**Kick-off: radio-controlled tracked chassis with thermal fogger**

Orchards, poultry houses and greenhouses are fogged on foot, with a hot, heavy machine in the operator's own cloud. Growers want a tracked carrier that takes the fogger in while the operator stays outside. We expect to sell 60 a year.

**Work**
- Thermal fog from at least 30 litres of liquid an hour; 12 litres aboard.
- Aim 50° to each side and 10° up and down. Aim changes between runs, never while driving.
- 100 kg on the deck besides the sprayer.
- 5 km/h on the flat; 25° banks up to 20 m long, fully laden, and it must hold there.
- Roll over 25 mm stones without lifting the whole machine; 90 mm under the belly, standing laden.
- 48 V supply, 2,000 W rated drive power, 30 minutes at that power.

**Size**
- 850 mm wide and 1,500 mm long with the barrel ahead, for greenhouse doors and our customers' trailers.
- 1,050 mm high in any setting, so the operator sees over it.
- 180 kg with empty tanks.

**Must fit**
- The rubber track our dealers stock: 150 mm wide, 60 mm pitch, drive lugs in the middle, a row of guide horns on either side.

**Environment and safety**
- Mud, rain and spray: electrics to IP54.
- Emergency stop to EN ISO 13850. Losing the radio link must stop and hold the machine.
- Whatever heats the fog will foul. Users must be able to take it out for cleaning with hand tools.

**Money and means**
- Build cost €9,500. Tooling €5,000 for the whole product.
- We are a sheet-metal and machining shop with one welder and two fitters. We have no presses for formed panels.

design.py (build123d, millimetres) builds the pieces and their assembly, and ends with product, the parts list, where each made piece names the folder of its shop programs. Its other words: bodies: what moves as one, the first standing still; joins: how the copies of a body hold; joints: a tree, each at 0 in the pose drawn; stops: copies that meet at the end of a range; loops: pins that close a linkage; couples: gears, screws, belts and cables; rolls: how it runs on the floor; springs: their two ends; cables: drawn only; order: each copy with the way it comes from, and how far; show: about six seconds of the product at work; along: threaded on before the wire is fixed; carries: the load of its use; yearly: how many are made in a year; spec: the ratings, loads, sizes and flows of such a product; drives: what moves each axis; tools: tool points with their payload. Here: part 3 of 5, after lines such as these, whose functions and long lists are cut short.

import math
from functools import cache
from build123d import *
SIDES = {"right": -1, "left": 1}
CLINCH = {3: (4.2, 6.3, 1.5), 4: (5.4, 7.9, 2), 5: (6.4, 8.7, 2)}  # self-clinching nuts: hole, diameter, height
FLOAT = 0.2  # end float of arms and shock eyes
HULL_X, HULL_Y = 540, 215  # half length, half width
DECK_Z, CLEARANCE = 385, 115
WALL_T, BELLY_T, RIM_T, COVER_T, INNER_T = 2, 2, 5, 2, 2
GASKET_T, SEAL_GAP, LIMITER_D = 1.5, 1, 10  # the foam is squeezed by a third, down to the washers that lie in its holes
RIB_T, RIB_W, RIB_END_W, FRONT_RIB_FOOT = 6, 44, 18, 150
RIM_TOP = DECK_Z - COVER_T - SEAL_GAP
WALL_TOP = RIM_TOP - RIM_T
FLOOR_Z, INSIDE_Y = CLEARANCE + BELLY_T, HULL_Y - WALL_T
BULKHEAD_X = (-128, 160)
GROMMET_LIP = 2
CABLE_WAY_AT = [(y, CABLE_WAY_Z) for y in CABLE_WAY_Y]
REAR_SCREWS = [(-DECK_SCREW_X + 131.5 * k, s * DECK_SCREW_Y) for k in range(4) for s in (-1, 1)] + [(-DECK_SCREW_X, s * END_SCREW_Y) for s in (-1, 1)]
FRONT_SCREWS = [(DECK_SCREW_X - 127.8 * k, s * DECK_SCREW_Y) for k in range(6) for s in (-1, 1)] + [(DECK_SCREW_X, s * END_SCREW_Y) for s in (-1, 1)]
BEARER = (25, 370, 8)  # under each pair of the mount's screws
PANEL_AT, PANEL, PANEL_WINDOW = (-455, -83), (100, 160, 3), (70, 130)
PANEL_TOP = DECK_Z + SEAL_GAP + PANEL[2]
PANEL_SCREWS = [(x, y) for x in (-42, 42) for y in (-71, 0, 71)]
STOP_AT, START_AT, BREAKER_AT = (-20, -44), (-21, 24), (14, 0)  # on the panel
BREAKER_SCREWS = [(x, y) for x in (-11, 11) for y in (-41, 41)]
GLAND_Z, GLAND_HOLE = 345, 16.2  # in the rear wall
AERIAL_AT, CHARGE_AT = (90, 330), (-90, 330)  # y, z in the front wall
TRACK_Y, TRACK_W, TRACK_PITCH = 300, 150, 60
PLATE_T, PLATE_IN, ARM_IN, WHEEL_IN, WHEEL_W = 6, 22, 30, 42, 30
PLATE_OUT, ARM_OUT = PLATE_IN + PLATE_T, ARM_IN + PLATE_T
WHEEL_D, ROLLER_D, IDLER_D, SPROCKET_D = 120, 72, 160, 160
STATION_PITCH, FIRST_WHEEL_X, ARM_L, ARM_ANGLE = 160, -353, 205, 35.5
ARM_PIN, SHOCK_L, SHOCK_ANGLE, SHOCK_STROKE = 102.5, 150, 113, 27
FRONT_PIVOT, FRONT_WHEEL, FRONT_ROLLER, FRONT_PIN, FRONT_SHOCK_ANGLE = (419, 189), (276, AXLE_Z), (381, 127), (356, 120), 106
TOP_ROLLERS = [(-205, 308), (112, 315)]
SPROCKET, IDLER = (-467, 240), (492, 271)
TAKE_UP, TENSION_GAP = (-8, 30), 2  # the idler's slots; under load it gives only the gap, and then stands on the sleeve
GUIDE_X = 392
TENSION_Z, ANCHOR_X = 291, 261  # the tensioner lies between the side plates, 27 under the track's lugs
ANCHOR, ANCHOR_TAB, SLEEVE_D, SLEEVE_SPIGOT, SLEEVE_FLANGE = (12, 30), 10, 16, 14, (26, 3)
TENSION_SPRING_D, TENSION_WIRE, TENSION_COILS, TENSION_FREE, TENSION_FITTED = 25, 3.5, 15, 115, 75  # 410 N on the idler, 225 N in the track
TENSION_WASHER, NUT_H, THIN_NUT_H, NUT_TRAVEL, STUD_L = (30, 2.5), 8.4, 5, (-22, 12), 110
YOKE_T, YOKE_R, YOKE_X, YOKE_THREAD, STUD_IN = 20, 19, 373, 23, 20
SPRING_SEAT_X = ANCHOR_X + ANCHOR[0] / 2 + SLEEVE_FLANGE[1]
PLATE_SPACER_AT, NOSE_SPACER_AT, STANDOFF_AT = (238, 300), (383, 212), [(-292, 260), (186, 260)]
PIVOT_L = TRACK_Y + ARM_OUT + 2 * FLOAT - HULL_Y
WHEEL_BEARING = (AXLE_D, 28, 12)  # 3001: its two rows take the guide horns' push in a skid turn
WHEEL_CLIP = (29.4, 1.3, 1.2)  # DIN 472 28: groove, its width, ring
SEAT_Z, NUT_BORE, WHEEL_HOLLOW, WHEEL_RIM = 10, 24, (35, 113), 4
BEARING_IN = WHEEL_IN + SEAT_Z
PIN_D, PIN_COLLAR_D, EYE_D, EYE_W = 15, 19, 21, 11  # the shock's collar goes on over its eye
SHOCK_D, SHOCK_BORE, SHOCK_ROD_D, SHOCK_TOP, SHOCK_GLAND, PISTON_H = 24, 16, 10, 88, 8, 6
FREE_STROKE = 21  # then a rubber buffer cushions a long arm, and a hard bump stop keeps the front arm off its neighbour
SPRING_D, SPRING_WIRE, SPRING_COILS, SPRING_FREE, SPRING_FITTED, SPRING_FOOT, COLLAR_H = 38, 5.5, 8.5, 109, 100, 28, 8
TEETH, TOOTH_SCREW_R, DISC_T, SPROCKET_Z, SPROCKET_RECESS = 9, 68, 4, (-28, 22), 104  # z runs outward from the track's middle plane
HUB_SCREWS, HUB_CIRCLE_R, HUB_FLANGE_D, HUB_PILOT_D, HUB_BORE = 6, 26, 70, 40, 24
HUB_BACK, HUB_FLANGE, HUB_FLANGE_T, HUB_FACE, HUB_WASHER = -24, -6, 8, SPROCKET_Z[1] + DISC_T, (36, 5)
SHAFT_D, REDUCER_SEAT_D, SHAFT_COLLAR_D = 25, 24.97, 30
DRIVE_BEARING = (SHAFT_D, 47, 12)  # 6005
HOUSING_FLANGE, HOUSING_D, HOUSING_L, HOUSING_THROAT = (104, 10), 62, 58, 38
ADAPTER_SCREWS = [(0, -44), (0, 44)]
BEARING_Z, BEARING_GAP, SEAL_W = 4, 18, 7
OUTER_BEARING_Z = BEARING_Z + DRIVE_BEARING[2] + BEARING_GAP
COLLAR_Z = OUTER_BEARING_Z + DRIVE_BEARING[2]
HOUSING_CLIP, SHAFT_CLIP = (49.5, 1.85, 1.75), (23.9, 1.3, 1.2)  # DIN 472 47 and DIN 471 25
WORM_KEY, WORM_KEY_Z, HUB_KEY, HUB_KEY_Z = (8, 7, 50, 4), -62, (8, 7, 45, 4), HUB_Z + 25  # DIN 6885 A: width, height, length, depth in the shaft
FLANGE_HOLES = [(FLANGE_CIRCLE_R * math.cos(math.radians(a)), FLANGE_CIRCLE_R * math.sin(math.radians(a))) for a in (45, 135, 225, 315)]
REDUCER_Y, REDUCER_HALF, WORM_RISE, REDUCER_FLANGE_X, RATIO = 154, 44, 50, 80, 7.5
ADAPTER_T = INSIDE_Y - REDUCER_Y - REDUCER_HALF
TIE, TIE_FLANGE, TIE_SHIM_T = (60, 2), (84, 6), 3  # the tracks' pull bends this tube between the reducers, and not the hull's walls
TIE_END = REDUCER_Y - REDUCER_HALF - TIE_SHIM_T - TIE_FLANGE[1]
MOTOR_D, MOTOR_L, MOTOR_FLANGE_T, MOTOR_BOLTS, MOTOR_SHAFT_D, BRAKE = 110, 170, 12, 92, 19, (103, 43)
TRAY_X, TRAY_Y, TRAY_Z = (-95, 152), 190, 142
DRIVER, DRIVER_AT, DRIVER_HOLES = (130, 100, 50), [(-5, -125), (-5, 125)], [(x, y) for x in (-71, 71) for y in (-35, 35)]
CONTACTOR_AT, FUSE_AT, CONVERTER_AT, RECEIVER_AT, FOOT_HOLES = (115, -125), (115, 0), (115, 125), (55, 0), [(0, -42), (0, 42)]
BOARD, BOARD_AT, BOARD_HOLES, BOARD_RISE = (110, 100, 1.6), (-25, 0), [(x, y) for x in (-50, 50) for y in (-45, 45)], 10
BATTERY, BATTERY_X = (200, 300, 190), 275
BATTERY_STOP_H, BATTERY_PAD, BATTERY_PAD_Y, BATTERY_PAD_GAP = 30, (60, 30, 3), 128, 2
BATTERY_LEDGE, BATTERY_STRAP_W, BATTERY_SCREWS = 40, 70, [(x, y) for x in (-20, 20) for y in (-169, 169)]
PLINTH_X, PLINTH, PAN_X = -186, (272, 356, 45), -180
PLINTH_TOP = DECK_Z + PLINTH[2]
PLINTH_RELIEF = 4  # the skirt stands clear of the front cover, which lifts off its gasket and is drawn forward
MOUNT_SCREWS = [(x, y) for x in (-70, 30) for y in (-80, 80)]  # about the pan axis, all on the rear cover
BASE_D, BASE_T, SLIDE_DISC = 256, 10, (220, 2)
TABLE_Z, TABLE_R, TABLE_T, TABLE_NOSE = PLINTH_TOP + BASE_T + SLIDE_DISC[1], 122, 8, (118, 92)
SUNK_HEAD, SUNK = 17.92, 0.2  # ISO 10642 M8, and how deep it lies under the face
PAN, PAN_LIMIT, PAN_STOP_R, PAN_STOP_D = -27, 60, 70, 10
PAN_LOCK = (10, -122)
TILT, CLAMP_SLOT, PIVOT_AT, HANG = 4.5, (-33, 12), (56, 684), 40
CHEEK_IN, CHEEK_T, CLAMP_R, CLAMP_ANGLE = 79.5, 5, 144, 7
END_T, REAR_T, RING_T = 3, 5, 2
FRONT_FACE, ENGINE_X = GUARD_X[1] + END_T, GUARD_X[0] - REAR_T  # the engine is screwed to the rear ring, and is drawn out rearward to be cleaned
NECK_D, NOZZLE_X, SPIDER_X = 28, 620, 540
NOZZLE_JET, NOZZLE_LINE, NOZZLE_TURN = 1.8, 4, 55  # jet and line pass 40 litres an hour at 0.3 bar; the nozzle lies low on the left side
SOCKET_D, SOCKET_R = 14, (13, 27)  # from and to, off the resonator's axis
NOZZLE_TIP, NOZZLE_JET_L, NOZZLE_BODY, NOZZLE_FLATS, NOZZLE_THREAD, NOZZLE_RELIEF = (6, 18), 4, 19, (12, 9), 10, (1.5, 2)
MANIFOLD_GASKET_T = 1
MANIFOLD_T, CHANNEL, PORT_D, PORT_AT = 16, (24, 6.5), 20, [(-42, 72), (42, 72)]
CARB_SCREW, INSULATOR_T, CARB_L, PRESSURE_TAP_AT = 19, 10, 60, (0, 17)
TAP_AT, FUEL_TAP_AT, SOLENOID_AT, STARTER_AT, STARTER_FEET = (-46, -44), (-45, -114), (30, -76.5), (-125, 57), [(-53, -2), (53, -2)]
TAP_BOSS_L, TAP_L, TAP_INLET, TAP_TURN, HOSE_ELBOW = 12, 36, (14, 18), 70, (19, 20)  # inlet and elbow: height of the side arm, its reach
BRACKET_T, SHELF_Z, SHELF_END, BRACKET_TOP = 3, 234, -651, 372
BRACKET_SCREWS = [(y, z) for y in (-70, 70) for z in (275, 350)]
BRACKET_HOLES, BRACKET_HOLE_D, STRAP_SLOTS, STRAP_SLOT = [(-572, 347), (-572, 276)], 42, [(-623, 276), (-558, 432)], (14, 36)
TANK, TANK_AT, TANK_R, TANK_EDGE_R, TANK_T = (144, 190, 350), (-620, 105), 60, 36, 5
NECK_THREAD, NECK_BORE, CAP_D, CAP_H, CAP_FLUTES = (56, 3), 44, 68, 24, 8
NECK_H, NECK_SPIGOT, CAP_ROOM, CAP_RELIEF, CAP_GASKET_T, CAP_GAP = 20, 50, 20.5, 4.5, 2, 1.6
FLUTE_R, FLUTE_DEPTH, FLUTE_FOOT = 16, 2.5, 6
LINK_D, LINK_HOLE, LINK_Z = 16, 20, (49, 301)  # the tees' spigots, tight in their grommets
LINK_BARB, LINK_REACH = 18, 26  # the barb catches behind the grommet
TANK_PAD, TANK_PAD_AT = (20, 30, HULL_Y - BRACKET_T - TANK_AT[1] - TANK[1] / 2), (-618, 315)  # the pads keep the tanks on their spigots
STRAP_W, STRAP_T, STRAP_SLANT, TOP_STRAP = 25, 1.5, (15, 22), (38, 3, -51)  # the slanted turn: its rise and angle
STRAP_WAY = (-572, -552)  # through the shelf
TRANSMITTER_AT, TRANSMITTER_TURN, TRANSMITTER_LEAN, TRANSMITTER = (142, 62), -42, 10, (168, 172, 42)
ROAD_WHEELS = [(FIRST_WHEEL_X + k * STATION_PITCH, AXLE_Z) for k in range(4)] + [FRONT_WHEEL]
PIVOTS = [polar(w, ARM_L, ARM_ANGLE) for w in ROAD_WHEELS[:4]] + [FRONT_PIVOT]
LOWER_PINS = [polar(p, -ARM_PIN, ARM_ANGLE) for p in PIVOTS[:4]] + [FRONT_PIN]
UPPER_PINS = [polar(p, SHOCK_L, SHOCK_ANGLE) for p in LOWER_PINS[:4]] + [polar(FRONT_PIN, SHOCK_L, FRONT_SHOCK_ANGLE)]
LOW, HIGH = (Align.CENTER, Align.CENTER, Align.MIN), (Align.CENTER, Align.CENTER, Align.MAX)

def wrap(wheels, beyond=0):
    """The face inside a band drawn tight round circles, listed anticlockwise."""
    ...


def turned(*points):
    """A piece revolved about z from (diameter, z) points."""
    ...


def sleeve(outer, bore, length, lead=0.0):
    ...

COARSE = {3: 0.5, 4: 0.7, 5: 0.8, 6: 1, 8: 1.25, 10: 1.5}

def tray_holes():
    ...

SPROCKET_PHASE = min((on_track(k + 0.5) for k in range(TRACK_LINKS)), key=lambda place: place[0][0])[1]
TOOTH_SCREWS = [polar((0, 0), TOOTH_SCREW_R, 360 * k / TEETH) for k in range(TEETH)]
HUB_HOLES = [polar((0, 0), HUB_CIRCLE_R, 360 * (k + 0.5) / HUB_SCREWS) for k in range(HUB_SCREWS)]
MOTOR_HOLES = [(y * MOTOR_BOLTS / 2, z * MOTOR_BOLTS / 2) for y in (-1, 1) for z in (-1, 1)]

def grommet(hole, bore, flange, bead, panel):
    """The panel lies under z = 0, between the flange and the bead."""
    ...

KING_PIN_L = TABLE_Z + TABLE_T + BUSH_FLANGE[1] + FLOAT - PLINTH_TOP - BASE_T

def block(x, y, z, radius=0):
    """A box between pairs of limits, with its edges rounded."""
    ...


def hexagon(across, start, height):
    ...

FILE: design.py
def make_tank_pad():
    with BuildPart() as pad:
        with BuildSketch():
            RectangleRounded(*TANK_PAD[:2], 3)
        extrude(amount=TANK_PAD[2])
    return pad.part


def tank_body(inset=0):
    with BuildPart() as body:
        with BuildSketch(Plane.XY.offset(inset)):
            RectangleRounded(TANK[0] - 2 * inset, TANK[1] - 2 * inset, TANK_R - inset)
        extrude(amount=TANK[2] - 2 * inset)
        fillet(body.edges().group_by(Axis.Z)[0] + body.edges().group_by(Axis.Z)[-1], TANK_EDGE_R - inset)
    return body.part


def make_tank():
    with BuildPart() as tank:
        add(tank_body())
        add(tank_body(TANK_T), mode=Mode.SUBTRACT)
        with Locations((0, 0, TANK[2])):
            Hole(NECK_SPIGOT / 2, 2 * TANK_T)
        with Locations(*[(0, TANK[1] / 2, z) for z in LINK_Z]):
            Cylinder(LINK_HOLE / 2, 4 * TANK_T, rotation=(90, 0, 0), mode=Mode.SUBTRACT)
    return tank.part


def make_tank_grommet():
    return grommet(LINK_HOLE, LINK_D - 0.6, 25, LINK_HOLE + 1.4, TANK_T)


def make_tank_neck():
    d = NECK_THREAD[0]
    return turned((NECK_BORE, -TANK_T), (NECK_SPIGOT, -TANK_T), (NECK_SPIGOT, 0), (d, 0), (d, NECK_H - 1), (d - 2, NECK_H), (NECK_BORE, NECK_H))


def make_cap_gasket():
    return sleeve(NECK_THREAD[0] - 1, NECK_BORE, CAP_GASKET_T)


def tank_cap_blank():
    d, relief = NECK_THREAD[0], CAP_ROOM - CAP_RELIEF
    return turned((d, 0), (CAP_D, 0), (CAP_D, CAP_H - 3), (CAP_D - 6, CAP_H), (0, CAP_H), (0, CAP_ROOM), (d + 1, CAP_ROOM), (d + 1, relief), (d, relief))


FLUTE_AT = CAP_D / 2 - FLUTE_DEPTH + FLUTE_R


def make_tank_cap():
    with BuildPart() as cap:
        add(tank_cap_blank())
        with BuildSketch(Plane.XY.offset(FLUTE_FOOT)):
            with PolarLocations(FLUTE_AT, CAP_FLUTES):
                Circle(FLUTE_R)
        extrude(amount=CAP_H, mode=Mode.SUBTRACT)
    return cap.part


def tank_link(top):
    """A tee between the tanks: a spigot into each, and a hose barb to the front."""
    gap = TANK_AT[1] - TANK[1] / 2
    with BuildPart() as link:
        add(top)
        Cylinder(10, 2 * (gap - GROMMET_LIP), rotation=(90, 0, 0))
        behind = gap + TANK_T + GROMMET_LIP
        with Locations(Rot(90, 0, 0), Rot(-90, 0, 0)):
            add(turned((0, 0), (LINK_D, 0), (LINK_D, behind), (LINK_BARB, behind), (LINK_D - 2, LINK_REACH), (0, LINK_REACH)))
        Cylinder(3.5, 24, rotation=(0, 90, 0), align=LOW)
        Cylinder(4, 60, rotation=(90, 0, 0), mode=Mode.SUBTRACT)
        Cylinder(2, 24, rotation=(0, 90, 0), align=LOW, mode=Mode.SUBTRACT)
    return link.part


def make_pressure_head():
    return tank_link(turned((0, 0), (15, 0), (15, 37), (36, 39), (36, 59), (28, 65), (0, 65)))


def make_outlet_tee():
    return tank_link(turned((0, -22), (15, -22), (15, 0), (0, 0)))


def tank_corners(grow=0):
    x, y = TANK[0] / 2 - TANK_R + TOP_STRAP[1], TANK_AT[1] + TANK[1] / 2 - TANK_R
    return [((TANK_AT[0] + a * x, b * y), TANK_R + grow) for a, b in ((-1, 1), (-1, -1), (1, -1), (1, 1))]


def band(wheels, t):
    with BuildSketch() as sketch:
        add(wrap(wheels, t))
        add(wrap(wheels), mode=Mode.SUBTRACT)
    return sketch.sketch


def make_tank_strap():
    """One turn slants round both tanks; the other runs level from one slot of the bracket to the other."""
    slot, y, r = STRAP_SLOTS[1][0] - STRAP_SLOT[0] / 2, HULL_Y - BRACKET_T / 2, BRACKET_T / 2
    with BuildPart() as strap:
        extrude(band(tank_corners(), STRAP_T), amount=100, both=True)
        with Locations(Location((TANK_AT[0], 0, STRAP_SLANT[0]), (0, -STRAP_SLANT[1], 0))):
            Box(400, 600, STRAP_W, mode=Mode.INTERSECT)
        with BuildSketch():
            add(band([*tank_corners(STRAP_T / 2)[:2], ((slot - 34, -y), r), ((slot, -y), r), ((slot, y), r), ((slot - 34, y), r)], STRAP_T))
            with Locations((slot, 0)):
                Rectangle(20, 2 * (y - r - STRAP_T), mode=Mode.SUBTRACT)
            with Locations((slot + r, y - r - STRAP_T / 2), (slot + r, r + STRAP_T / 2 - y)):
                Rectangle(50, STRAP_T, align=(Align.MAX, Align.CENTER))
        extrude(amount=STRAP_W / 2, both=True)
    return strap.part


def make_top_strap():
    x, z = [TANK_AT[0] + s * (TANK[0] / 2 - TANK_EDGE_R) for s in (-1, 1)], (SHELF_Z + TANK_EDGE_R, SHELF_Z + TANK[2] - TANK_EDGE_R)
    corners = [((STRAP_WAY[0], SHELF_Z), BRACKET_T), *[(p, TANK_EDGE_R) for p in ((x[1], z[0]), (x[1], z[1]), (x[0], z[1]), (x[0], z[0]))], ((SHELF_END, SHELF_Z), BRACKET_T)]
    with BuildPart() as strap:
        extrude(band(corners, TOP_STRAP[1]), amount=TOP_STRAP[0] / 2, both=True)
    return strap.part


TRANSMITTER_FOOT, STICKS = 70, [(-42, 8), (42, 8)]
TRANSMITTER_RISE = TRANSMITTER_FOOT * math.sin(math.radians(TRANSMITTER_LEAN))


def make_transmitter_case():
    w, h, t = TRANSMITTER
    with BuildPart() as case:
        with BuildSketch(Plane.XY.moved(Rot(TRANSMITTER_LEAN, 0, 0) * Pos(0, 0, -TRANSMITTER_RISE))):  # its back lies on the deck
            RectangleRounded(w - 50, 2 * TRANSMITTER_FOOT - 20, 30)
        for z in (t - 18, t - 4):
            with BuildSketch(Plane.XY.offset(z)):
                RectangleRounded(w, h, 48)
        loft(ruled=True)
        with Locations(*[(x, 12 - h / 2, t - 14) for x in (-58, -44, 44, 58)]):
            Cylinder(2.5, 26, rotation=(90, 0, 0), align=LOW)
        with Locations((0, 4 - h / 2, t - 14)):
            Cylinder(5, 30, rotation=(90, 0, 0), align=LOW)
    return case.part


def make_transmitter_bezel():
    w, h, t = TRANSMITTER
    with BuildPart() as bezel:
        with BuildSketch(Plane.XY.offset(t - 4)):
            RectangleRounded(w, h - 44, 46)
        extrude(amount=5)
        chamfer(bezel.edges().group_by(Axis.Z)[-1], 3)
        with BuildSketch(Plane.XY.offset(t - 4)):
            with Locations((0, STICKS[0][1] + 22)):
                SlotOverall(w - 28, 54)
            with Locations((0, -32)):
                SlotOverall(64, 16)
        extrude(amount=5, mode=Mode.SUBTRACT)
    return bezel.part


def make_transmitter_screen():
    return block((-48, 48), (TRANSMITTER[1] / 2 - 21, TRANSMITTER[1] / 2 - 1), (TRANSMITTER[2] - 4, TRANSMITTER[2] + 2), 1)


def make_transmitter_stick():
    return turned((0, 0), (22, 0), (16, 5), (4, 7), (4, 18), (8, 18), (8, 32), (0, 32))


def make_transmitter_handle():
    lean, y, wire = math.radians(TRANSMITTER_LEAN), -TRANSMITTER[1] / 2 - 18, 2
    z = (wire - TRANSMITTER_RISE + y * math.sin(lean)) / math.cos(lean)
    with BuildPart() as handle:
        with BuildLine() as path:
            FilletPolyline((-40, -50, 10), (-45, y, z), (45, y, z), (40, -50, 10), radius=8)
        with BuildSketch(Plane(path.line @ 0, z_dir=path.line % 0)):
            Circle(wire)
        sweep()
        add(make_transmitter_case(), mode=Mode.SUBTRACT)
    return handle.part


# ---- Standard parts

BUTTON_HEADS = {3: (5.7, 1.65, 2), 4: (7.6, 2.2, 2.5), 5: (9.5, 2.75, 3), 6: (10.5, 3.3, 4), 8: (14, 4.4, 5)}  # ISO 7380: diameter, height, key
CAP_HEADS = {5: (8.5, 5, 4), 8: (13, 8, 6)}  # ISO 4762


def shank(m, length):
    return [(0, -length), (m - 1.2 * min(m / 5, 1), -length), (m, 0.6 * min(m / 5, 1) - length), (m, 0)]


def button_screw(m, length):
    d, k, key = BUTTON_HEADS[m]
    with BuildPart() as screw:
        with BuildSketch(Plane.XZ):
            with BuildLine():
                Polyline((0.2 * d, k), (0, k), *[(a / 2, z) for a, z in shank(m, length)], (d / 2, 0), (d / 2, 0.15 * k))
                ThreePointArc((d / 2, 0.15 * k), (0.38 * d, 0.68 * k), (0.2 * d, k))
            make_face()
        revolve(axis=Axis.Z)
        add(hexagon(key, 0.4 * k, k), mode=Mode.SUBTRACT)
    return screw.part


def cap_screw(m, length):
    d, k, key = CAP_HEADS[m]
    with BuildPart() as screw:
        add(turned(*shank(m, length), (d, 0), (d, 0.9 * k), (0.9 * d, k), (0, k)))
        add(hexagon(key, 0.45 * k, k), mode=Mode.SUBTRACT)
    return screw.part


def sunk_screw_m8(length):
    with BuildPart() as screw:
        add(turned(*shank(8, length)[:-1], (8, (8 - SUNK_HEAD) / 2), (SUNK_HEAD, 0), (0, 0)))
        add(hexagon(5, -3, 3), mode=Mode.SUBTRACT)
    return screw.part


def chamfered_hexagon(across, height):
    with BuildPart() as part:
        add(turned((0, 0), (across, 0), (1.16 * across, 0.06 * across), (1.16 * across, height - 0.06 * across), (across, height), (0, height)))
        add(hexagon(across, 0, height), mode=Mode.INTERSECT)
    return part.part


def flange_bolt_m10(length):
    with BuildPart() as bolt:  # DIN 6921
        add(chamfered_hexagon(15, 9.2))
        add(turned(*shank(10, length), (22.3, 0), (22.3, 1.5), (15, 3.1), (0, 3.1)))
    return bolt.part


def stud(m, length):
    return turned(*shank(m, length), (0, 0))


def lock_nut(m, across, metal, height):
    with BuildPart() as nut:
        add(chamfered_hexagon(across, metal))
        add(turned((0, metal), (across - 1, metal), (0.8 * across, height), (0, height)))
        Hole(m / 2)
    return nut.part


def bearing_ring(bearing, step, outer):
    bore, d, width = bearing
    return sleeve(d, step + 0.6, width, 0.3) if outer else sleeve(step, bore, width)


def wheel_bearing_ring(outer):
    (bore, d, width), play = WHEEL_BEARING, 0.1 if outer else 0
    land, crown = 17.1 + 6 * play, 23 + 2 * play
    races = [(a, width * row + z) for row in (0.3, 0.7) for a, z in ((land, -1.8 - play), (crown, -1 - play), (crown, 1 + play), (land, 1.8 + play))]
    back = [(d - 0.6, width), (d, width - 0.3), (d, 0.3), (d - 0.6, 0)] if outer else [(bore, width), (bore, 0)]
    return turned((land, 0), *races, (land, width), *back)


def circlip(outer, inner, t, gap):
    with BuildPart() as ring:
        with BuildSketch():
            Circle(outer / 2)
            Circle(inner / 2, mode=Mode.SUBTRACT)
            Rectangle(gap, outer, align=(Align.CENTER, Align.MAX), mode=Mode.SUBTRACT)
        extrude(amount=t)
    return ring.part


def parallel_key(key):
    with BuildPart() as part:
        with BuildSketch():
            SlotOverall(key[2], key[0])
        extrude(amount=key[1])
    return part.part


def make_shaft_seal():
    d, seat = SHAFT_COLLAR_D, DRIVE_BEARING[1]
    return turned((d + 3, 0), (seat - 1, 0), (seat, 0.7), (seat, SEAL_W), (seat - 4, SEAL_W), (seat - 4, 2), (d + 4.5, 2), (d + 4.5, 6.5), (d + 3, 6.5), (d, 5), (d + 3, 2))


def make_eye_bolt():
    with BuildPart() as bolt:  # DIN 580 M8
        add(turned(*shank(8, 13), (20, 0), (20, 2.7), (4.5, 6), (0, 6)))
        with Locations((0, 0, 18)):
            Torus(14, 4, rotation=(90, 0, 0))
    return bolt.part


def clinch_nut(m):
    hole, d, height = CLINCH[m]
    return turned((m, -0.9), (hole, -0.9), (hole, 0), (d, 0), (d, height), (m, height))


def plain_nut(m, across, height):
    with BuildPart() as nut:
        add(chamfered_hexagon(across, height))
        Hole(m / 2)
    return nut.part


def make_board_standoff():
    return sleeve(CLINCH[3][0], 3, INNER_T + BOARD_RISE)

# ---- Layout: where each copy stands, which body carries it, and when it goes in

PLACES, BODIES, JOINS, JOINTS, STOPS, LOOPS, COUPLES, SPRINGS, DRIVES, ORDER = {}, {"frame": []}, [], [], [], [], [], [], [], []
UP, DOWN, AHEAD, ASTERN = (0, 0, 1), (0, 0, -1), (1, 0, 0), (-1, 0, 0)


def place(piece, at, body="frame"):
    PLACES.setdefault(piece, []).append(at)
    name = f"{piece}-{len(PLACES[piece])}"
    BODIES.setdefault(body, []).append(name)
    return name


def put(steps, names, way=None, travel=0, **how):
    steps.append({"put": [names] if isinstance(names, str) else names, **({"from": list(way), "travel": travel} if way else {}), **how})
    return names

def group(steps, name):
    """Steps of something that is built aside first."""
    steps.append({"group": name, "steps": []})
    return steps[-1]["steps"]


def z_of(at):
    return tuple(round(v, 6) for v in Plane(at).z_dir)


def drive_in(steps, piece, places, body="frame", travel=25, lowered=0):
    """Screws, nuts and washers that go in along their own axis; those inside the hull are lowered into it first."""
    # a screw in a tapped hole gets medium thread locker, and a face that is bolted to the hull's wall a bead of sealant: neither is a piece
    names, way = [place(piece, at, body) for at in places], z_of(places[0])
    return put(steps, names, path=[[travel * v for v in way], [0, 0, lowered]]) if lowered else put(steps, names, way, travel)


def join(kind, first, *others):
    JOINS.extend([first, other, kind] for other in others)


def hinge(name, on, at, axis=(0, 1, 0), **more):
    JOINTS.append({"name": name, "type": "hinge", "on": on, "moves": name, "at": list(at), "axis": list(axis), **more})


def across(at, y, way, turn=0):
    """At (x, z) and y, with the piece's z along way * y. Way -1 stands a flat piece up as it is drawn."""
    return Location(Plane((at[0], y, at[1]), x_dir=(math.cos(math.radians(turn)), 0, math.sin(math.radians(turn))), z_dir=(0, way, 0)))


def along(x, at=(0, 0), way=1):
    """At x and (y, z), with the piece's z along way * x."""
    return Location(Plane((x, *at), x_dir=(0, way, 0), z_dir=(way, 0, 0)))


def plate_at(middle, out, inside, at=(0, 0), turn=0):
    return across(at, middle + out * (inside + PLATE_T / 2) + PLATE_T / 2, -1, turn)


def clinch(steps, sheet, m, places, body="frame"):
    """Self-clinching nuts, pressed into the underside of a sheet."""
    join("press", sheet, *drive_in(steps, f"Clinch nut M{m}", [at * Rot(180, 0, 0) for at in places], body, 10))


def lay_hull():
    steps, sides, all_ribs = group(ORDER, "hull"), [], []
    belly = put(steps, place("Belly", Pos()))
    for side, s in SIDES.items():
        aside = group(steps, f"{side} wall")
        sides.append(put(aside, place("Hull side", across((0, 0), s * (HULL_Y - WALL_T / 2) + WALL_T / 2, -1))))
        ribs = [place("Pivot rib" if k < 4 else "Front pivot rib", across(at, s * (INSIDE_Y - RIB_T / 2) + RIB_T / 2, -1)) for k, at in enumerate(PIVOTS)]
        join("weld", sides[-1], *put(aside, ribs, (0, -s, 0), 20))
        put(steps, f"@{side} wall", (0, s, 0), 30)
        join("weld", belly, *ribs[:4])
        all_ribs += ribs
    walls = put(steps, [place("Bulkhead", along(x)) for x in BULKHEAD_X], UP, 280)
    aside = group(steps, "battery tray")
    trays = [put(aside, place("Battery tray", Pos(BATTERY_X, 0, FLOOR_Z)))]
    clinch(aside, trays[0], 5, [Pos(BATTERY_X + x, y, FLOOR_Z + BATTERY_LEDGE - INNER_T) for x, y in BATTERY_SCREWS])
    join("weld", trays[0], *put(aside, [place("Battery stop", along(BATTERY_X + s * (BATTERY[0] / 2 + 1), (0, FLOOR_Z), s)) for s in (-1, 1)], UP, 50))
    put(steps, "@battery tray", UP, 280)
    aside = group(steps, "electrics tray")
    trays.append(put(aside, place("Electrics tray", Pos())))
    feet, posts = ([Pos(*p, TRAY_Z - INNER_T) for p in places] for places in tray_holes())
    clinch(aside, trays[1], 4, feet)
    join("press", trays[1], *put(aside, [place("Board standoff", at) for at in posts], DOWN, 40))
    put(steps, "@electrics tray", UP, 280)
    rim = put(steps, place("Hull rim", Pos(0, 0, WALL_TOP)), UP, 30)
    join("weld", belly, *sides, *walls, *trays, rim)  # MIG
    join("weld", rim, *all_ribs, *walls)
    for side in sides:
        join("weld", side, *walls, rim)
    put(ORDER, "@hull")


def lay_wheel_pair(frame_steps, piece, name, at, middle, s, carrier, spacer, shoulder, turn=0):
    """The inner wheel is built into the track frame; the outer one waits until the track is on."""
    for which, out, steps in (("outer", s, OUTER_WHEELS[s]), ("inner", -s, frame_steps)):
        body, way = name.replace("#", which), (0, out, 0)
        seat = across(at, middle + out * BEARING_IN, out, turn)
        put(steps, place(spacer, seat * Pos(0, 0, shoulder - BEARING_IN), carrier), way, 50)
        aside = group(steps, body)
        wheel = put(aside, place(piece, seat * Pos(0, 0, -SEAT_Z), body))
        rings = put(aside, [place("Wheel bearing outer ring", seat, body), place("Wheel bearing inner ring", seat, carrier)], (0, -out, 0), 30)
        clip = put(aside, place("Wheel circlip", seat * Pos(0, 0, -WHEEL_CLIP[2]), body), (0, -out, 0), 20)
        put(steps, "@" + body, way, 45)
        drive_in(steps, "Lock nut M10", [seat * Pos(0, 0, WHEEL_BEARING[2])], carrier)
        join("press", wheel, rings[0])
        join("snap", clip, wheel)
        hinge(body, carrier, (at[0], middle + out * (BEARING_IN + WHEEL_BEARING[2] / 2), at[1]))
        WHEELS[body] = (wheel, {"Road wheel": WHEEL_D, "Roller": ROLLER_D, "Idler": IDLER_D}[piece])


def arm_travel(k, stroke):
    """The angle at which the arm has closed its shock."""
    arm, top = (math.dist(PIVOTS[k], p) for p in (LOWER_PINS[k], UPPER_PINS[k]))
    open_, shut = (math.acos((arm ** 2 + top ** 2 - length ** 2) / (2 * arm * top)) for length in (SHOCK_L, SHOCK_L - stroke))
    return round(math.degrees(open_ - shut), 2)


def lay_arm_plates(steps, side, middle, out, which):
    names = []
    for k, pivot in enumerate(PIVOTS):
        body = f"{side} arm {k + 1}"
        aside = group(steps, f"{body} {which} plate")
        plate = put(aside, place("Swing arm" if k < 4 else "Front arm", plate_at(middle, out, ARM_IN, pivot, ARM_ANGLE if k < 4 else 0), body))
        bush = put(aside, place("Pivot bush", across(pivot, middle + out * ARM_IN, out), body), (0, -out, 0), 15)
        join("press", bush, plate)
        put(steps, f"@{body} {which} plate", (0, out, 0), 70)
        names.append(plate)
    return names


def lay_shock(steps, side, k, middle, s):
    low, high, arm, name = LOWER_PINS[k], UPPER_PINS[k], f"{side} arm {k + 1}", f"{side} shock {k + 1}"
    line = Vector(high[0] - low[0], 0, high[1] - low[1]).normalized()
    at = Location(Plane((low[0], middle, low[1]), x_dir=(line.Z, 0, -line.X), z_dir=line))
    aside = group(steps, name)
    stroke, cushion, coil = (SHOCK_STROKE, "Shock buffer", "Shock spring") if k < 4 else (FREE_STROKE, "Shock bump stop", "Front shock spring")
    body, rod, pad = put(aside, [place("Shock body", at, name), *[place(piece, at, name + " rod") for piece in ("Shock rod", cushion)]])
    spring = put(aside, place(coil, at * Pos(0, 0, SPRING_FOOT)), -line, 145)
    put(aside, place("Shock collar", at * Pos(0, 0, SPRING_FOOT), name), -line, 45)
    put(steps, "@" + name, (0, s, 0), 90)
    hinge(arm, "frame", (PIVOTS[k][0], middle, PIVOTS[k][1]), range=[0, arm_travel(k, stroke)])
    hinge(name, arm, at.position)
    JOINTS.append({"name": name + " rod", "type": "slide", "on": name, "moves": name + " rod", "at": list(at.position + line * SHOCK_TOP), "axis": list(-line), "range": [0, stroke]})
    LOOPS.append({"between": [name + " rod", "frame"], "at": [high[0], middle, high[1]], "axis": [0, 1, 0]})
    SPRINGS.append({"copy": spring, "from": [name, list(at.position + line * SPRING_FOOT)], "to": [name + " rod", list(at.position + line * (SPRING_FOOT + SPRING_FITTED))]})
    STOPS.extend({"joint": arm, "at": angle, "between": [end, body]} for angle, end in ((0, rod), (arm_travel(k, stroke), rod if k < 4 else pad)))


def lay_tensioner(steps, side, middle, s, plate):
    """A spring pushes the idler forward, and takes up the track that the rising arms set free."""
    slider, screw = f"{side} idler slide", f"{side} tension screw"
    aside = group(steps, f"{side} tensioner")
    line, face = (middle, TENSION_Z), SPRING_SEAT_X + TENSION_FITTED
    put(aside, place("Tension yoke", across(IDLER, middle + YOKE_T / 2, -1), slider))
    put(aside, place("Tension stud", along(YOKE_X + STUD_IN - STUD_L, line, -1), slider), ASTERN, 30)  # set in the yoke with strong thread locker
    put(aside, place("Thin nut M10", along(face + TENSION_WASHER[1] + NUT_H, line), screw), ASTERN, 85)  # it locks the setting
    put(aside, place("Nut M10", along(face + TENSION_WASHER[1], line), screw), ASTERN, 80)
    washer = put(aside, place("Tension washer", along(face, line), screw), ASTERN, 70)
    spring = put(aside, place("Tension spring", along(SPRING_SEAT_X, line)), ASTERN, 70)
    stop = put(aside, place("Tension sleeve", along(SPRING_SEAT_X, line)), ASTERN, 85)
    put(aside, place("Tension anchor", along(ANCHOR_X - ANCHOR[0] / 2, line)), ASTERN, 20)
    guide = put(aside, place("Guide bar", across((GUIDE_X, IDLER[1]), middle, s), slider), (0, s, 0), 50)
    put(steps, f"@{side} tensioner", (0, s, 0), 40)
    # the nuts are set so that the washer stands the gap off the sleeve; the track is drawn in one shape, and follows neither idler nor arms
    JOINTS.append({"name": slider, "type": "slide", "on": "frame", "moves": slider, "at": [GUIDE_X, middle, IDLER[1]], "axis": list(AHEAD), "range": [-TENSION_GAP, TAKE_UP[1]]})
    JOINTS.append({"name": screw, "type": "screw", "on": slider, "moves": screw, "at": [face, *line], "axis": list(AHEAD), "pitch": COARSE[10],
                   "range": [360 * t / COARSE[10] for t in NUT_TRAVEL], "after": {slider: -NUT_TRAVEL[0] - TENSION_GAP}})
    SPRINGS.append({"copy": spring, "from": ["frame", [SPRING_SEAT_X, *line]], "to": [screw, [face, *line]]})
    STOPS.extend([{"joint": slider, "at": -TENSION_GAP, "between": [washer, stop]}, {"joint": slider, "at": TAKE_UP[1], "between": [guide, plate]}])


def lay_track_frame(side, s):
    middle, out, back, slider = s * TRACK_Y, (0, s, 0), (0, -s, 0), f"{side} idler slide"
    arms, upper = [f"{side} arm {k + 1}" for k in range(5)], UPPER_PINS + [PLATE_SPACER_AT]
    steps = group(ORDER, f"{side} track frame")

    def close(way, which):
        """The arms, the slider and the screws on one face of the frame."""
        drive_in(steps, "Black screw M8x16", [across(p, middle + way * PLATE_OUT, way) for p in upper])
        drive_in(steps, "Button screw M8x16", [across(NOSE_SPACER_AT, middle + way * PLATE_OUT, way)])
        lay_arm_plates(steps, side, middle, way, which)
        put(steps, place("Slider plate", plate_at(middle, way, ARM_IN, IDLER), slider), (0, way, 0), 70)
        drive_in(steps, "Button screw M8x16", [across((GUIDE_X, IDLER[1]), middle + way * ARM_OUT, way)], slider)

    def pin_screws(way):
        put(steps, [place("Black screw M8x16", across(p, middle + way * ARM_OUT, way), arm) for p, arm in zip(LOWER_PINS, arms)], (0, way, 0), 25)

    inner = put(steps, place("Side plate", plate_at(middle, -s, PLATE_IN)))
    put(steps, [place("Frame standoff", across(p, s * HULL_Y, s)) for p in STANDOFF_AT], back, 20)
    drive_in(steps, "Button screw M6x16", [across(p, middle - s * PLATE_IN, s) for p in STANDOFF_AT])
    put(steps, [place("Upper shock pin", across(p, middle, s)) for p in upper + [NOSE_SPACER_AT]], out, 30)
    lay_tensioner(steps, side, middle, s, inner)
    close(-s, "inner")
    put(steps, [place("Pivot shaft", across(p, s * HULL_Y, s)) for p in PIVOTS], back, 90)
    put(steps, [place("Lower shock pin", across(p, middle, s), arm) for p, arm in zip(LOWER_PINS, arms)], out, 30)
    pin_screws(-s)
    for k in range(5):
        lay_shock(steps, side, k, middle, s)
    put(steps, [place("Lower shock sleeve", across(p, middle + s * (EYE_W / 2 + FLOAT), s), arm) for p, arm in zip(LOWER_PINS, arms)], out, 30)
    put(steps, [place("Upper shock sleeve", across(p, middle + s * (EYE_W / 2 + FLOAT), s)) for p in UPPER_PINS], out, 30)
    put(steps, [place("Roller axle", across(p, middle, s)) for p in TOP_ROLLERS], out, 70)
    put(steps, [place("Wheel axle", across(p, middle, s), body) for p, body in zip(ROAD_WHEELS + [FRONT_ROLLER, IDLER], arms + [arms[4], slider])], out, 70)
    put(steps, place("Side plate", plate_at(middle, s, PLATE_IN)), out, 70)
    close(s, "outer")
    pin_screws(s)
    drive_in(steps, "Black washer M8", [across(p, s * (HULL_Y + PIVOT_L), s) for p in PIVOTS])
    drive_in(steps, "Black screw M8x16", [across(p, s * (HULL_Y + PIVOT_L + 2), s) for p in PIVOTS])
    for k, at in enumerate(ROAD_WHEELS):
        lay_wheel_pair(steps, "Road wheel", f"{side} # road wheel {k + 1}", at, middle, s, arms[k], "Wheel spacer", ARM_OUT, 90 if k else 120)
    lay_wheel_pair(steps, "Roller", f"{side} # front roller", FRONT_ROLLER, middle, s, arms[4], "Wheel spacer", ARM_OUT)
    lay_wheel_pair(steps, "Idler", f"{side} # idler", IDLER, middle, s, slider, "Wheel spacer", ARM_OUT, 15)
    for k, at in enumerate(TOP_ROLLERS):
        lay_wheel_pair(steps, "Roller", f"{side} # top roller {k + 1}", at, middle, s, "frame", "Roller spacer", PLATE_OUT)
    put(ORDER, f"@{side} track frame", out, 60)
    drive_in(ORDER, "Flange bolt M10x20", [across(p, s * (INSIDE_Y - RIB_T), -s) for p in PIVOTS], travel=54, lowered=220)
    drive_in(ORDER, "Button screw M6x16", [across(p, s * INSIDE_Y, -s) for p in STANDOFF_AT], travel=50, lowered=150)


def key_at(shaft, d, z, key):
    return shaft * Location(Plane((d / 2 - key[3], 0, z), x_dir=(0, 0, 1), z_dir=(1, 0, 0)))


def lay_drive(side, s):
    wheel, rotor, out, back = f"{side} sprocket", f"{side} motor", (0, s, 0), (0, -s, 0)
    worm_axis, flange = (s * REDUCER_Y, SPROCKET[1] + WORM_RISE), SPROCKET[0] + REDUCER_FLANGE_X
    wall, shaft = across(SPROCKET, s * HULL_Y, s), across(SPROCKET, s * HULL_Y, s, SPROCKET_PHASE)
    unit = group(ORDER, f"{side} shaft unit")
    housing, steps = put(unit, place("Bearing housing", wall)), group(unit, f"{side} shaft")
    spindle = put(steps, place("Drive shaft", shaft, wheel))
    for z in (OUTER_BEARING_Z, BEARING_Z):  # each is pressed on by its inner ring; the outer rings slide into the housing
        rings = put(steps, [place("Drive bearing outer ring", wall * Pos(0, 0, z)), place("Drive bearing inner ring", wall * Pos(0, 0, z), wheel)], back, 160)
        join("press", spindle, rings[1])
        if z == OUTER_BEARING_Z:
            between = wall * Pos(0, 0, z - BEARING_GAP)
            put(steps, [place("Inner bearing spacer", between, wheel), place("Bearing spacer", between)], back, 150)
    join("snap", put(steps, place("Shaft circlip", shaft * Pos(0, 0, BEARING_Z - SHAFT_CLIP[2]), wheel), back, 120), spindle)
    put(unit, f"@{side} shaft", out, 175)
    join("snap", put(unit, place("Housing circlip", wall * Pos(0, 0, COLLAR_Z)), out, 75), housing)
    join("press", put(unit, place("Shaft seal", wall * Pos(0, 0, HOUSING_L) * Rot(180, 0, 0)), out, 70), housing)
    keys = [key_at(shaft, SHAFT_D, WORM_KEY_Z, WORM_KEY), key_at(shaft, HUB_BORE, HUB_KEY_Z, HUB_KEY)]
    put(unit, [place("Key 8x7x50", keys[0], wheel), place("Key 8x7x45", keys[1], wheel)], z_of(keys[0]), 15)
    put(ORDER, f"@{side} shaft unit", out, 120)
    put(ORDER, place("Reducer adapter", wall * Pos(0, 0, -WALL_T - ADAPTER_T)), path=[[0, -s * 110, 0], [22, 0, 0], [0, 0, 210]])
    drive_in(ORDER, "Button screw M6x25", [wall * Pos(*p, HOUSING_FLANGE[1]) for p in ADAPTER_SCREWS], travel=30)

    steps = group(ORDER, f"{side} geared motor")
    _, worm, gear = put(steps, [place("Reducer case", Pos(SPROCKET[0], s * REDUCER_Y, SPROCKET[1])), place("Reducer worm", along(SPROCKET[0], worm_axis), rotor),
                                   place("Reducer wheel", across(SPROCKET, s * REDUCER_Y, s, SPROCKET_PHASE), wheel)])
    motor = put(steps, [place("Motor case", along(flange, worm_axis)), place("Motor stator", along(flange, worm_axis)), place("Motor rotor", along(flange, worm_axis), rotor),
                        place("Motor brake", along(flange + MOTOR_L, worm_axis))], AHEAD, 50)
    drive_in(steps, "Cap screw M8x25", [along(flange + MOTOR_FLANGE_T, worm_axis) * Pos(*p) for p in MOTOR_HOLES], travel=30)
    put(ORDER, f"@{side} geared motor", path=[[0, -s * 100, 0], [22, 0, 0], [0, 0, 230]])  # it slides along the shaft, which carries it, into the adapter
    drive_in(ORDER, "Cap screw M8x40", [wall * Pos(*p, HOUSING_FLANGE[1]) for p in FLANGE_HOLES], travel=45)

    middle = across(SPROCKET, s * TRACK_Y, s, SPROCKET_PHASE)
    face = middle * Pos(0, 0, HUB_FACE)
    steps = group(ORDER, wheel)
    put(steps, place("Sprocket hub", middle, wheel))
    sprocket = put(steps, place("Sprocket", middle, wheel), out, 60)
    put(steps, place("Sprocket disc", face * Pos(0, 0, -DISC_T), wheel), out, 20)
    drive_in(steps, "Button screw M6x12", [face * Pos(*p) for p in TOOTH_SCREWS], wheel)
    drive_in(steps, "Button screw M6x40", [face * Pos(*p) for p in HUB_HOLES], wheel, 45)
    # the endless track is laid round the loose sprocket, and both are pushed on from the side, with the idler strapped back: no lug or horn has to cross a rim
    track = put(steps, place("Track", across((0, 0), s * TRACK_Y, -1)), in_place="wound")
    put(ORDER, "@" + wheel, out, 165)
    drive_in(ORDER, "Hub washer", [face], wheel)
    drive_in(ORDER, "Button screw M8x20", [face * Pos(0, 0, HUB_WASHER[1])], wheel)  # it clamps the hub to the shaft's shoulder; the key carries the torque
    ORDER.extend(OUTER_WHEELS[s])

    hinge(wheel, "frame", (SPROCKET[0], s * (HULL_Y + OUTER_BEARING_Z), SPROCKET[1]))
    hinge(rotor, "frame", (flange, *worm_axis), AHEAD)
    COUPLES.append({"follows": rotor, "drive": wheel, "ratio": RATIO, "between": [worm, gear], "unit": True})
    COUPLES.extend({"follows": f"{side} {which} idler", "drive": wheel, "between": [WHEELS[f"{side} {which} idler"][0], sprocket], "belt": track} for which in ("outer", "inner"))
    # 1,000 W at 1,500 rpm is 6.4 N m; through 7.5 to 1 at 88% it gives 42 N m, and 2.5 times that for a minute
    DRIVES.append({"joint": wheel, "by": [motor[0], motor[2]], "rated": 42, "peak": 105, "speed": 1200, "brake": True})


def lay_tie():
    steps = group(ORDER, "reducer tie")
    pipe = put(steps, place("Tie tube", across(SPROCKET, TIE_END, -1)))
    join("weld", pipe, *[put(steps, place("Tie flange", across(SPROCKET, s * TIE_END, s)), (0, s, 0), 20) for s in SIDES.values()])
    for s in SIDES.values():
        put(ORDER, place("Tie shim", across(SPROCKET, s * (REDUCER_Y - REDUCER_HALF - TIE_SHIM_T / 2) + TIE_SHIM_T / 2, -1)), path=[[0, -s * 10, 0], [0, 0, 200]])
    put(ORDER, "@reducer tie", UP, 200)
    for s in SIDES.values():
        for out in (-1, 1):
            screws = [place("Cap screw M8x20", across((SPROCKET[0] + x, SPROCKET[1] + z), s * TIE_END, -s)) for x, z in FLANGE_HOLES if x * out > 0]
            put(ORDER, screws, path=[[0, -s * 25, 0], [out * 8, 0, 0], [0, 0, 200]])


def lay_electrics():
    for x, ways in zip(BULKHEAD_X, (CABLE_WAY_AT, CABLE_WAY_AT[1:4])):
        names = put(ORDER, [place("Bulkhead grommet", along(x + INNER_T, at)) for at in ways], AHEAD, 10)
        for name in names:
            join("snap", name, f"Bulkhead-{BULKHEAD_X.index(x) + 1}")
    units = [("Motor driver", at) for at in DRIVER_AT] + [("Contactor", CONTACTOR_AT), ("Fuse holder", FUSE_AT), ("Converter", CONVERTER_AT), ("Receiver", RECEIVER_AT)]
    put(ORDER, [place(piece, Pos(*at, TRAY_Z)) for piece, at in units], UP, 250)
    feet, posts = tray_holes()
    drive_in(ORDER, "Button screw M4x8", [Pos(*p, TRAY_Z + 4) for p in feet], travel=250)
    put(ORDER, place("Control board", Pos(*BOARD_AT, TRAY_Z + BOARD_RISE)), UP, 240)
    drive_in(ORDER, "Button screw M3x6", [Pos(*p, TRAY_Z + BOARD_RISE + BOARD[2]) for p in posts], travel=250)
    put(ORDER, place("Battery", Pos(BATTERY_X, 0, FLOOR_Z + INNER_T)), UP, 280)
    steps, under = group(ORDER, "battery strap"), FLOOR_Z + INNER_T + BATTERY[2] + BATTERY_PAD_GAP - BATTERY_PAD[2]
    strap = put(steps, place("Battery strap", Pos(BATTERY_X, 0, FLOOR_Z)))
    join("glue", strap, *put(steps, [place("Battery pad", Pos(BATTERY_X, s * BATTERY_PAD_Y, under)) for s in (-1, 1)], DOWN, 20))  # self-adhesive
    put(ORDER, "@battery strap", UP, 240)
    drive_in(ORDER, "Button screw M5x8", [Pos(BATTERY_X + x, y, FLOOR_Z + BATTERY_LEDGE + INNER_T) for x, y in BATTERY_SCREWS], travel=240)
    for piece, x, at, way, nut in (("Aerial", HULL_X, AERIAL_AT, 1, "Panel nut"), ("Charge socket", HULL_X, CHARGE_AT, 1, "Panel nut"), ("Cable gland", -HULL_X, (0, GLAND_Z), -1, "Gland nut")):
        drive_in(ORDER, piece, [along(x, at, way)])
        drive_in(ORDER, nut, [along(x - way * BELLY_T, at, -way)], travel=45, lowered=80)


def lay_bracket():
    steps = group(ORDER, "tank bracket")
    shelf = put(steps, place("Bracket shelf", Pos()))
    cheeks = [put(steps, place("Bracket cheek", across((0, 0), s * (HULL_Y - BRACKET_T / 2) + BRACKET_T / 2, -1)), (0, s, 0), 20) for s in SIDES.values()]
    join("weld", shelf, *cheeks)
    for cheek, s in zip(cheeks, SIDES.values()):
        join("glue", cheek, put(steps, place("Tank pad", across(TANK_PAD_AT, s * (HULL_Y - BRACKET_T), -s)), (0, -s, 0), 20))
    put(ORDER, "@tank bracket", ASTERN, 60)
    drive_in(ORDER, "Button screw M8x16", [along(-HULL_X - BRACKET_T, at, -1) for at in BRACKET_SCREWS])
    drive_in(ORDER, "Lock nut M8", [along(BELLY_T - HULL_X, at) for at in BRACKET_SCREWS], travel=45, lowered=130)


def lay_deck():
    under, panel, face = DECK_Z - COVER_T, Pos(*PANEL_AT, DECK_Z + SEAL_GAP), Pos(*PANEL_AT, PANEL_TOP)
    put(ORDER, place("Deck gasket", Pos(0, 0, RIM_TOP)), UP, 20)
    drive_in(ORDER, "Washer M5", [Pos(*p, RIM_TOP) for p in REAR_SCREWS + FRONT_SCREWS], travel=10)
    steps = group(ORDER, "rear cover")
    cover = put(steps, place("Rear cover", Pos(0, 0, under)))
    join("weld", cover, *put(steps, [place("Deck bearer", Pos(PAN_X + x, 0, under - BEARER[2])) for x, y in MOUNT_SCREWS if y > 0], DOWN, 20))
    clinch(steps, cover, 3, [Pos(*PANEL_AT, under) * Pos(*p) for p in PANEL_SCREWS])
    put(ORDER, "@rear cover", UP, 30)
    drive_in(ORDER, "Button screw M5x8", [Pos(*p, DECK_Z) for p in REAR_SCREWS], travel=15)
    put(ORDER, place("Panel gasket", Pos(*PANEL_AT, DECK_Z)), UP, 20)
    drive_in(ORDER, "Washer M5", [Pos(*PANEL_AT, DECK_Z) * Pos(*p) for p in PANEL_SCREWS], travel=10)
    steps = group(ORDER, "switch panel")
    put(steps, place("Switch panel", panel))
    put(steps, [place("Stop button", face * Pos(*STOP_AT)), place("Stop button head", face * Pos(*STOP_AT))], UP, 40)
    put(steps, [place("Start button", face * Pos(*START_AT)), place("Main switch", face * Pos(*BREAKER_AT))], UP, 40)
    drive_in(steps, "Panel nut", [panel * Pos(*p) * Rot(180, 0, 0) for p in (STOP_AT, START_AT)], travel=35)
    drive_in(steps, "Button screw M3x6", [face * Pos(*BREAKER_AT) * Pos(*p, 3) for p in BREAKER_SCREWS], travel=10)
    put(ORDER, "@switch panel", UP, 45)
    drive_in(ORDER, "Button screw M3x8", [face * Pos(*p) for p in PANEL_SCREWS], travel=12)


def lay_front_cover():
    """It goes on last and comes off first: under it lie battery, fuse, drivers and board."""
    put(ORDER, place("Front cover", Pos(0, 0, DECK_Z - COVER_T)), path=[[0, 0, PLINTH_RELIEF / 2], [90, 0, 0], [0, 0, 20]])
    drive_in(ORDER, "Button screw M5x8", [Pos(*p, DECK_Z) for p in FRONT_SCREWS], travel=15)


TURNTABLE = Pos(PAN_X, 0, 0) * Rot(0, 0, PAN)
FOGGER = TURNTABLE * Pos(PIVOT_AT[0], 0, PIVOT_AT[1]) * Rot(0, -TILT, 0) * Pos(0, 0, -HANG)
MANIFOLD_BACK = ENGINE_X - REAR_T - MANIFOLD_GASKET_T - MANIFOLD_T
CARB_X = MANIFOLD_BACK - INSULATOR_T
NOZZLE = Rot(NOZZLE_TURN, 0, 0) * Pos(NOZZLE_X, 0, -SOCKET_R[1]) * Rot(180, 0, 0)
DOSING_TAP = along(FRONT_FACE, TAP_AT) * Rot(0, 0, TAP_TURN)
HOSE_ENDS = [DOSING_TAP * Pos(0, 0, TAP_L + 2) * Rot(0, 0, -30 - TAP_TURN), NOZZLE * Pos(0, 0, NOZZLE_BODY + 2) * Rot(0, 0, 180)]


def point(frame, x, y, z):
    return tuple((frame * Pos(x, y, z)).position)


def way_in(frame, direction):
    return tuple(Vector(point(frame, *direction)) - frame.position)


def lay_mount():
    top = TABLE_Z + TABLE_T
    put(ORDER, [place("Plinth spacer", Pos(PAN_X + x, y, DECK_Z)) for x, y in MOUNT_SCREWS], UP, 20)
    put(ORDER, place("Plinth", Pos(PLINTH_X, 0, DECK_Z)), UP, 60)
    base = put(ORDER, place("Pan base", Pos(PAN_X, 0, PLINTH_TOP)), UP, 20)
    drive_in(ORDER, "Sunk screw M8x65", [Pos(PAN_X + x, y, PLINTH_TOP + BASE_T - SUNK) for x, y in MOUNT_SCREWS], travel=75)
    steps = group(ORDER, "turntable")
    table = put(steps, place("Turntable", TURNTABLE * Pos(0, 0, TABLE_Z), "pan"))
    cheeks = put(steps, [place(piece, TURNTABLE * across((0, 0), s * (CHEEK_IN + CHEEK_T / 2) + CHEEK_T / 2, -1), "pan") for piece, s in (("Cheek", -1), ("Stop cheek", 1))], UP, 20)
    join("weld", table, *cheeks)
    join("press", put(steps, place("Pivot bush", Pos(PAN_X, 0, top) * Rot(180, 0, 0), "pan"), UP, 15), table)
    dowel = put(steps, place("Pan stop pin", TURNTABLE * Pos(PAN_STOP_R, 0, top - 16), "pan"), UP, 25)
    join("press", dowel, table)
    put(steps, place("Slide disc", TURNTABLE * Pos(0, 0, PLINTH_TOP + BASE_T), "pan"), DOWN, 20)
    put(ORDER, "@turntable", UP, 30)
    pin = Pos(PAN_X, 0, PLINTH_TOP + BASE_T)
    drive_in(ORDER, "King pin", [pin])
    drive_in(ORDER, "Black washer M8", [pin * Pos(0, 0, KING_PIN_L)])
    drive_in(ORDER, "Cap screw M8x25", [pin * Pos(0, 0, KING_PIN_L + 2)], travel=30)
    eye, = drive_in(ORDER, "Eye bolt", [TURNTABLE * Pos(*PAN_LOCK, PLINTH_TOP + BASE_T + 13) * Rot(0, 0, -PAN)], "pan")
    ends = [-PAN_LIMIT - PAN, PAN_LIMIT - PAN]
    hinge("pan", "frame", (PAN_X, 0, TABLE_Z + TABLE_T / 2), UP, range=ends, holds_by=[eye, base])
    STOPS.extend({"joint": "pan", "at": end, "between": [dowel, base]} for end in ends)
    return cheeks
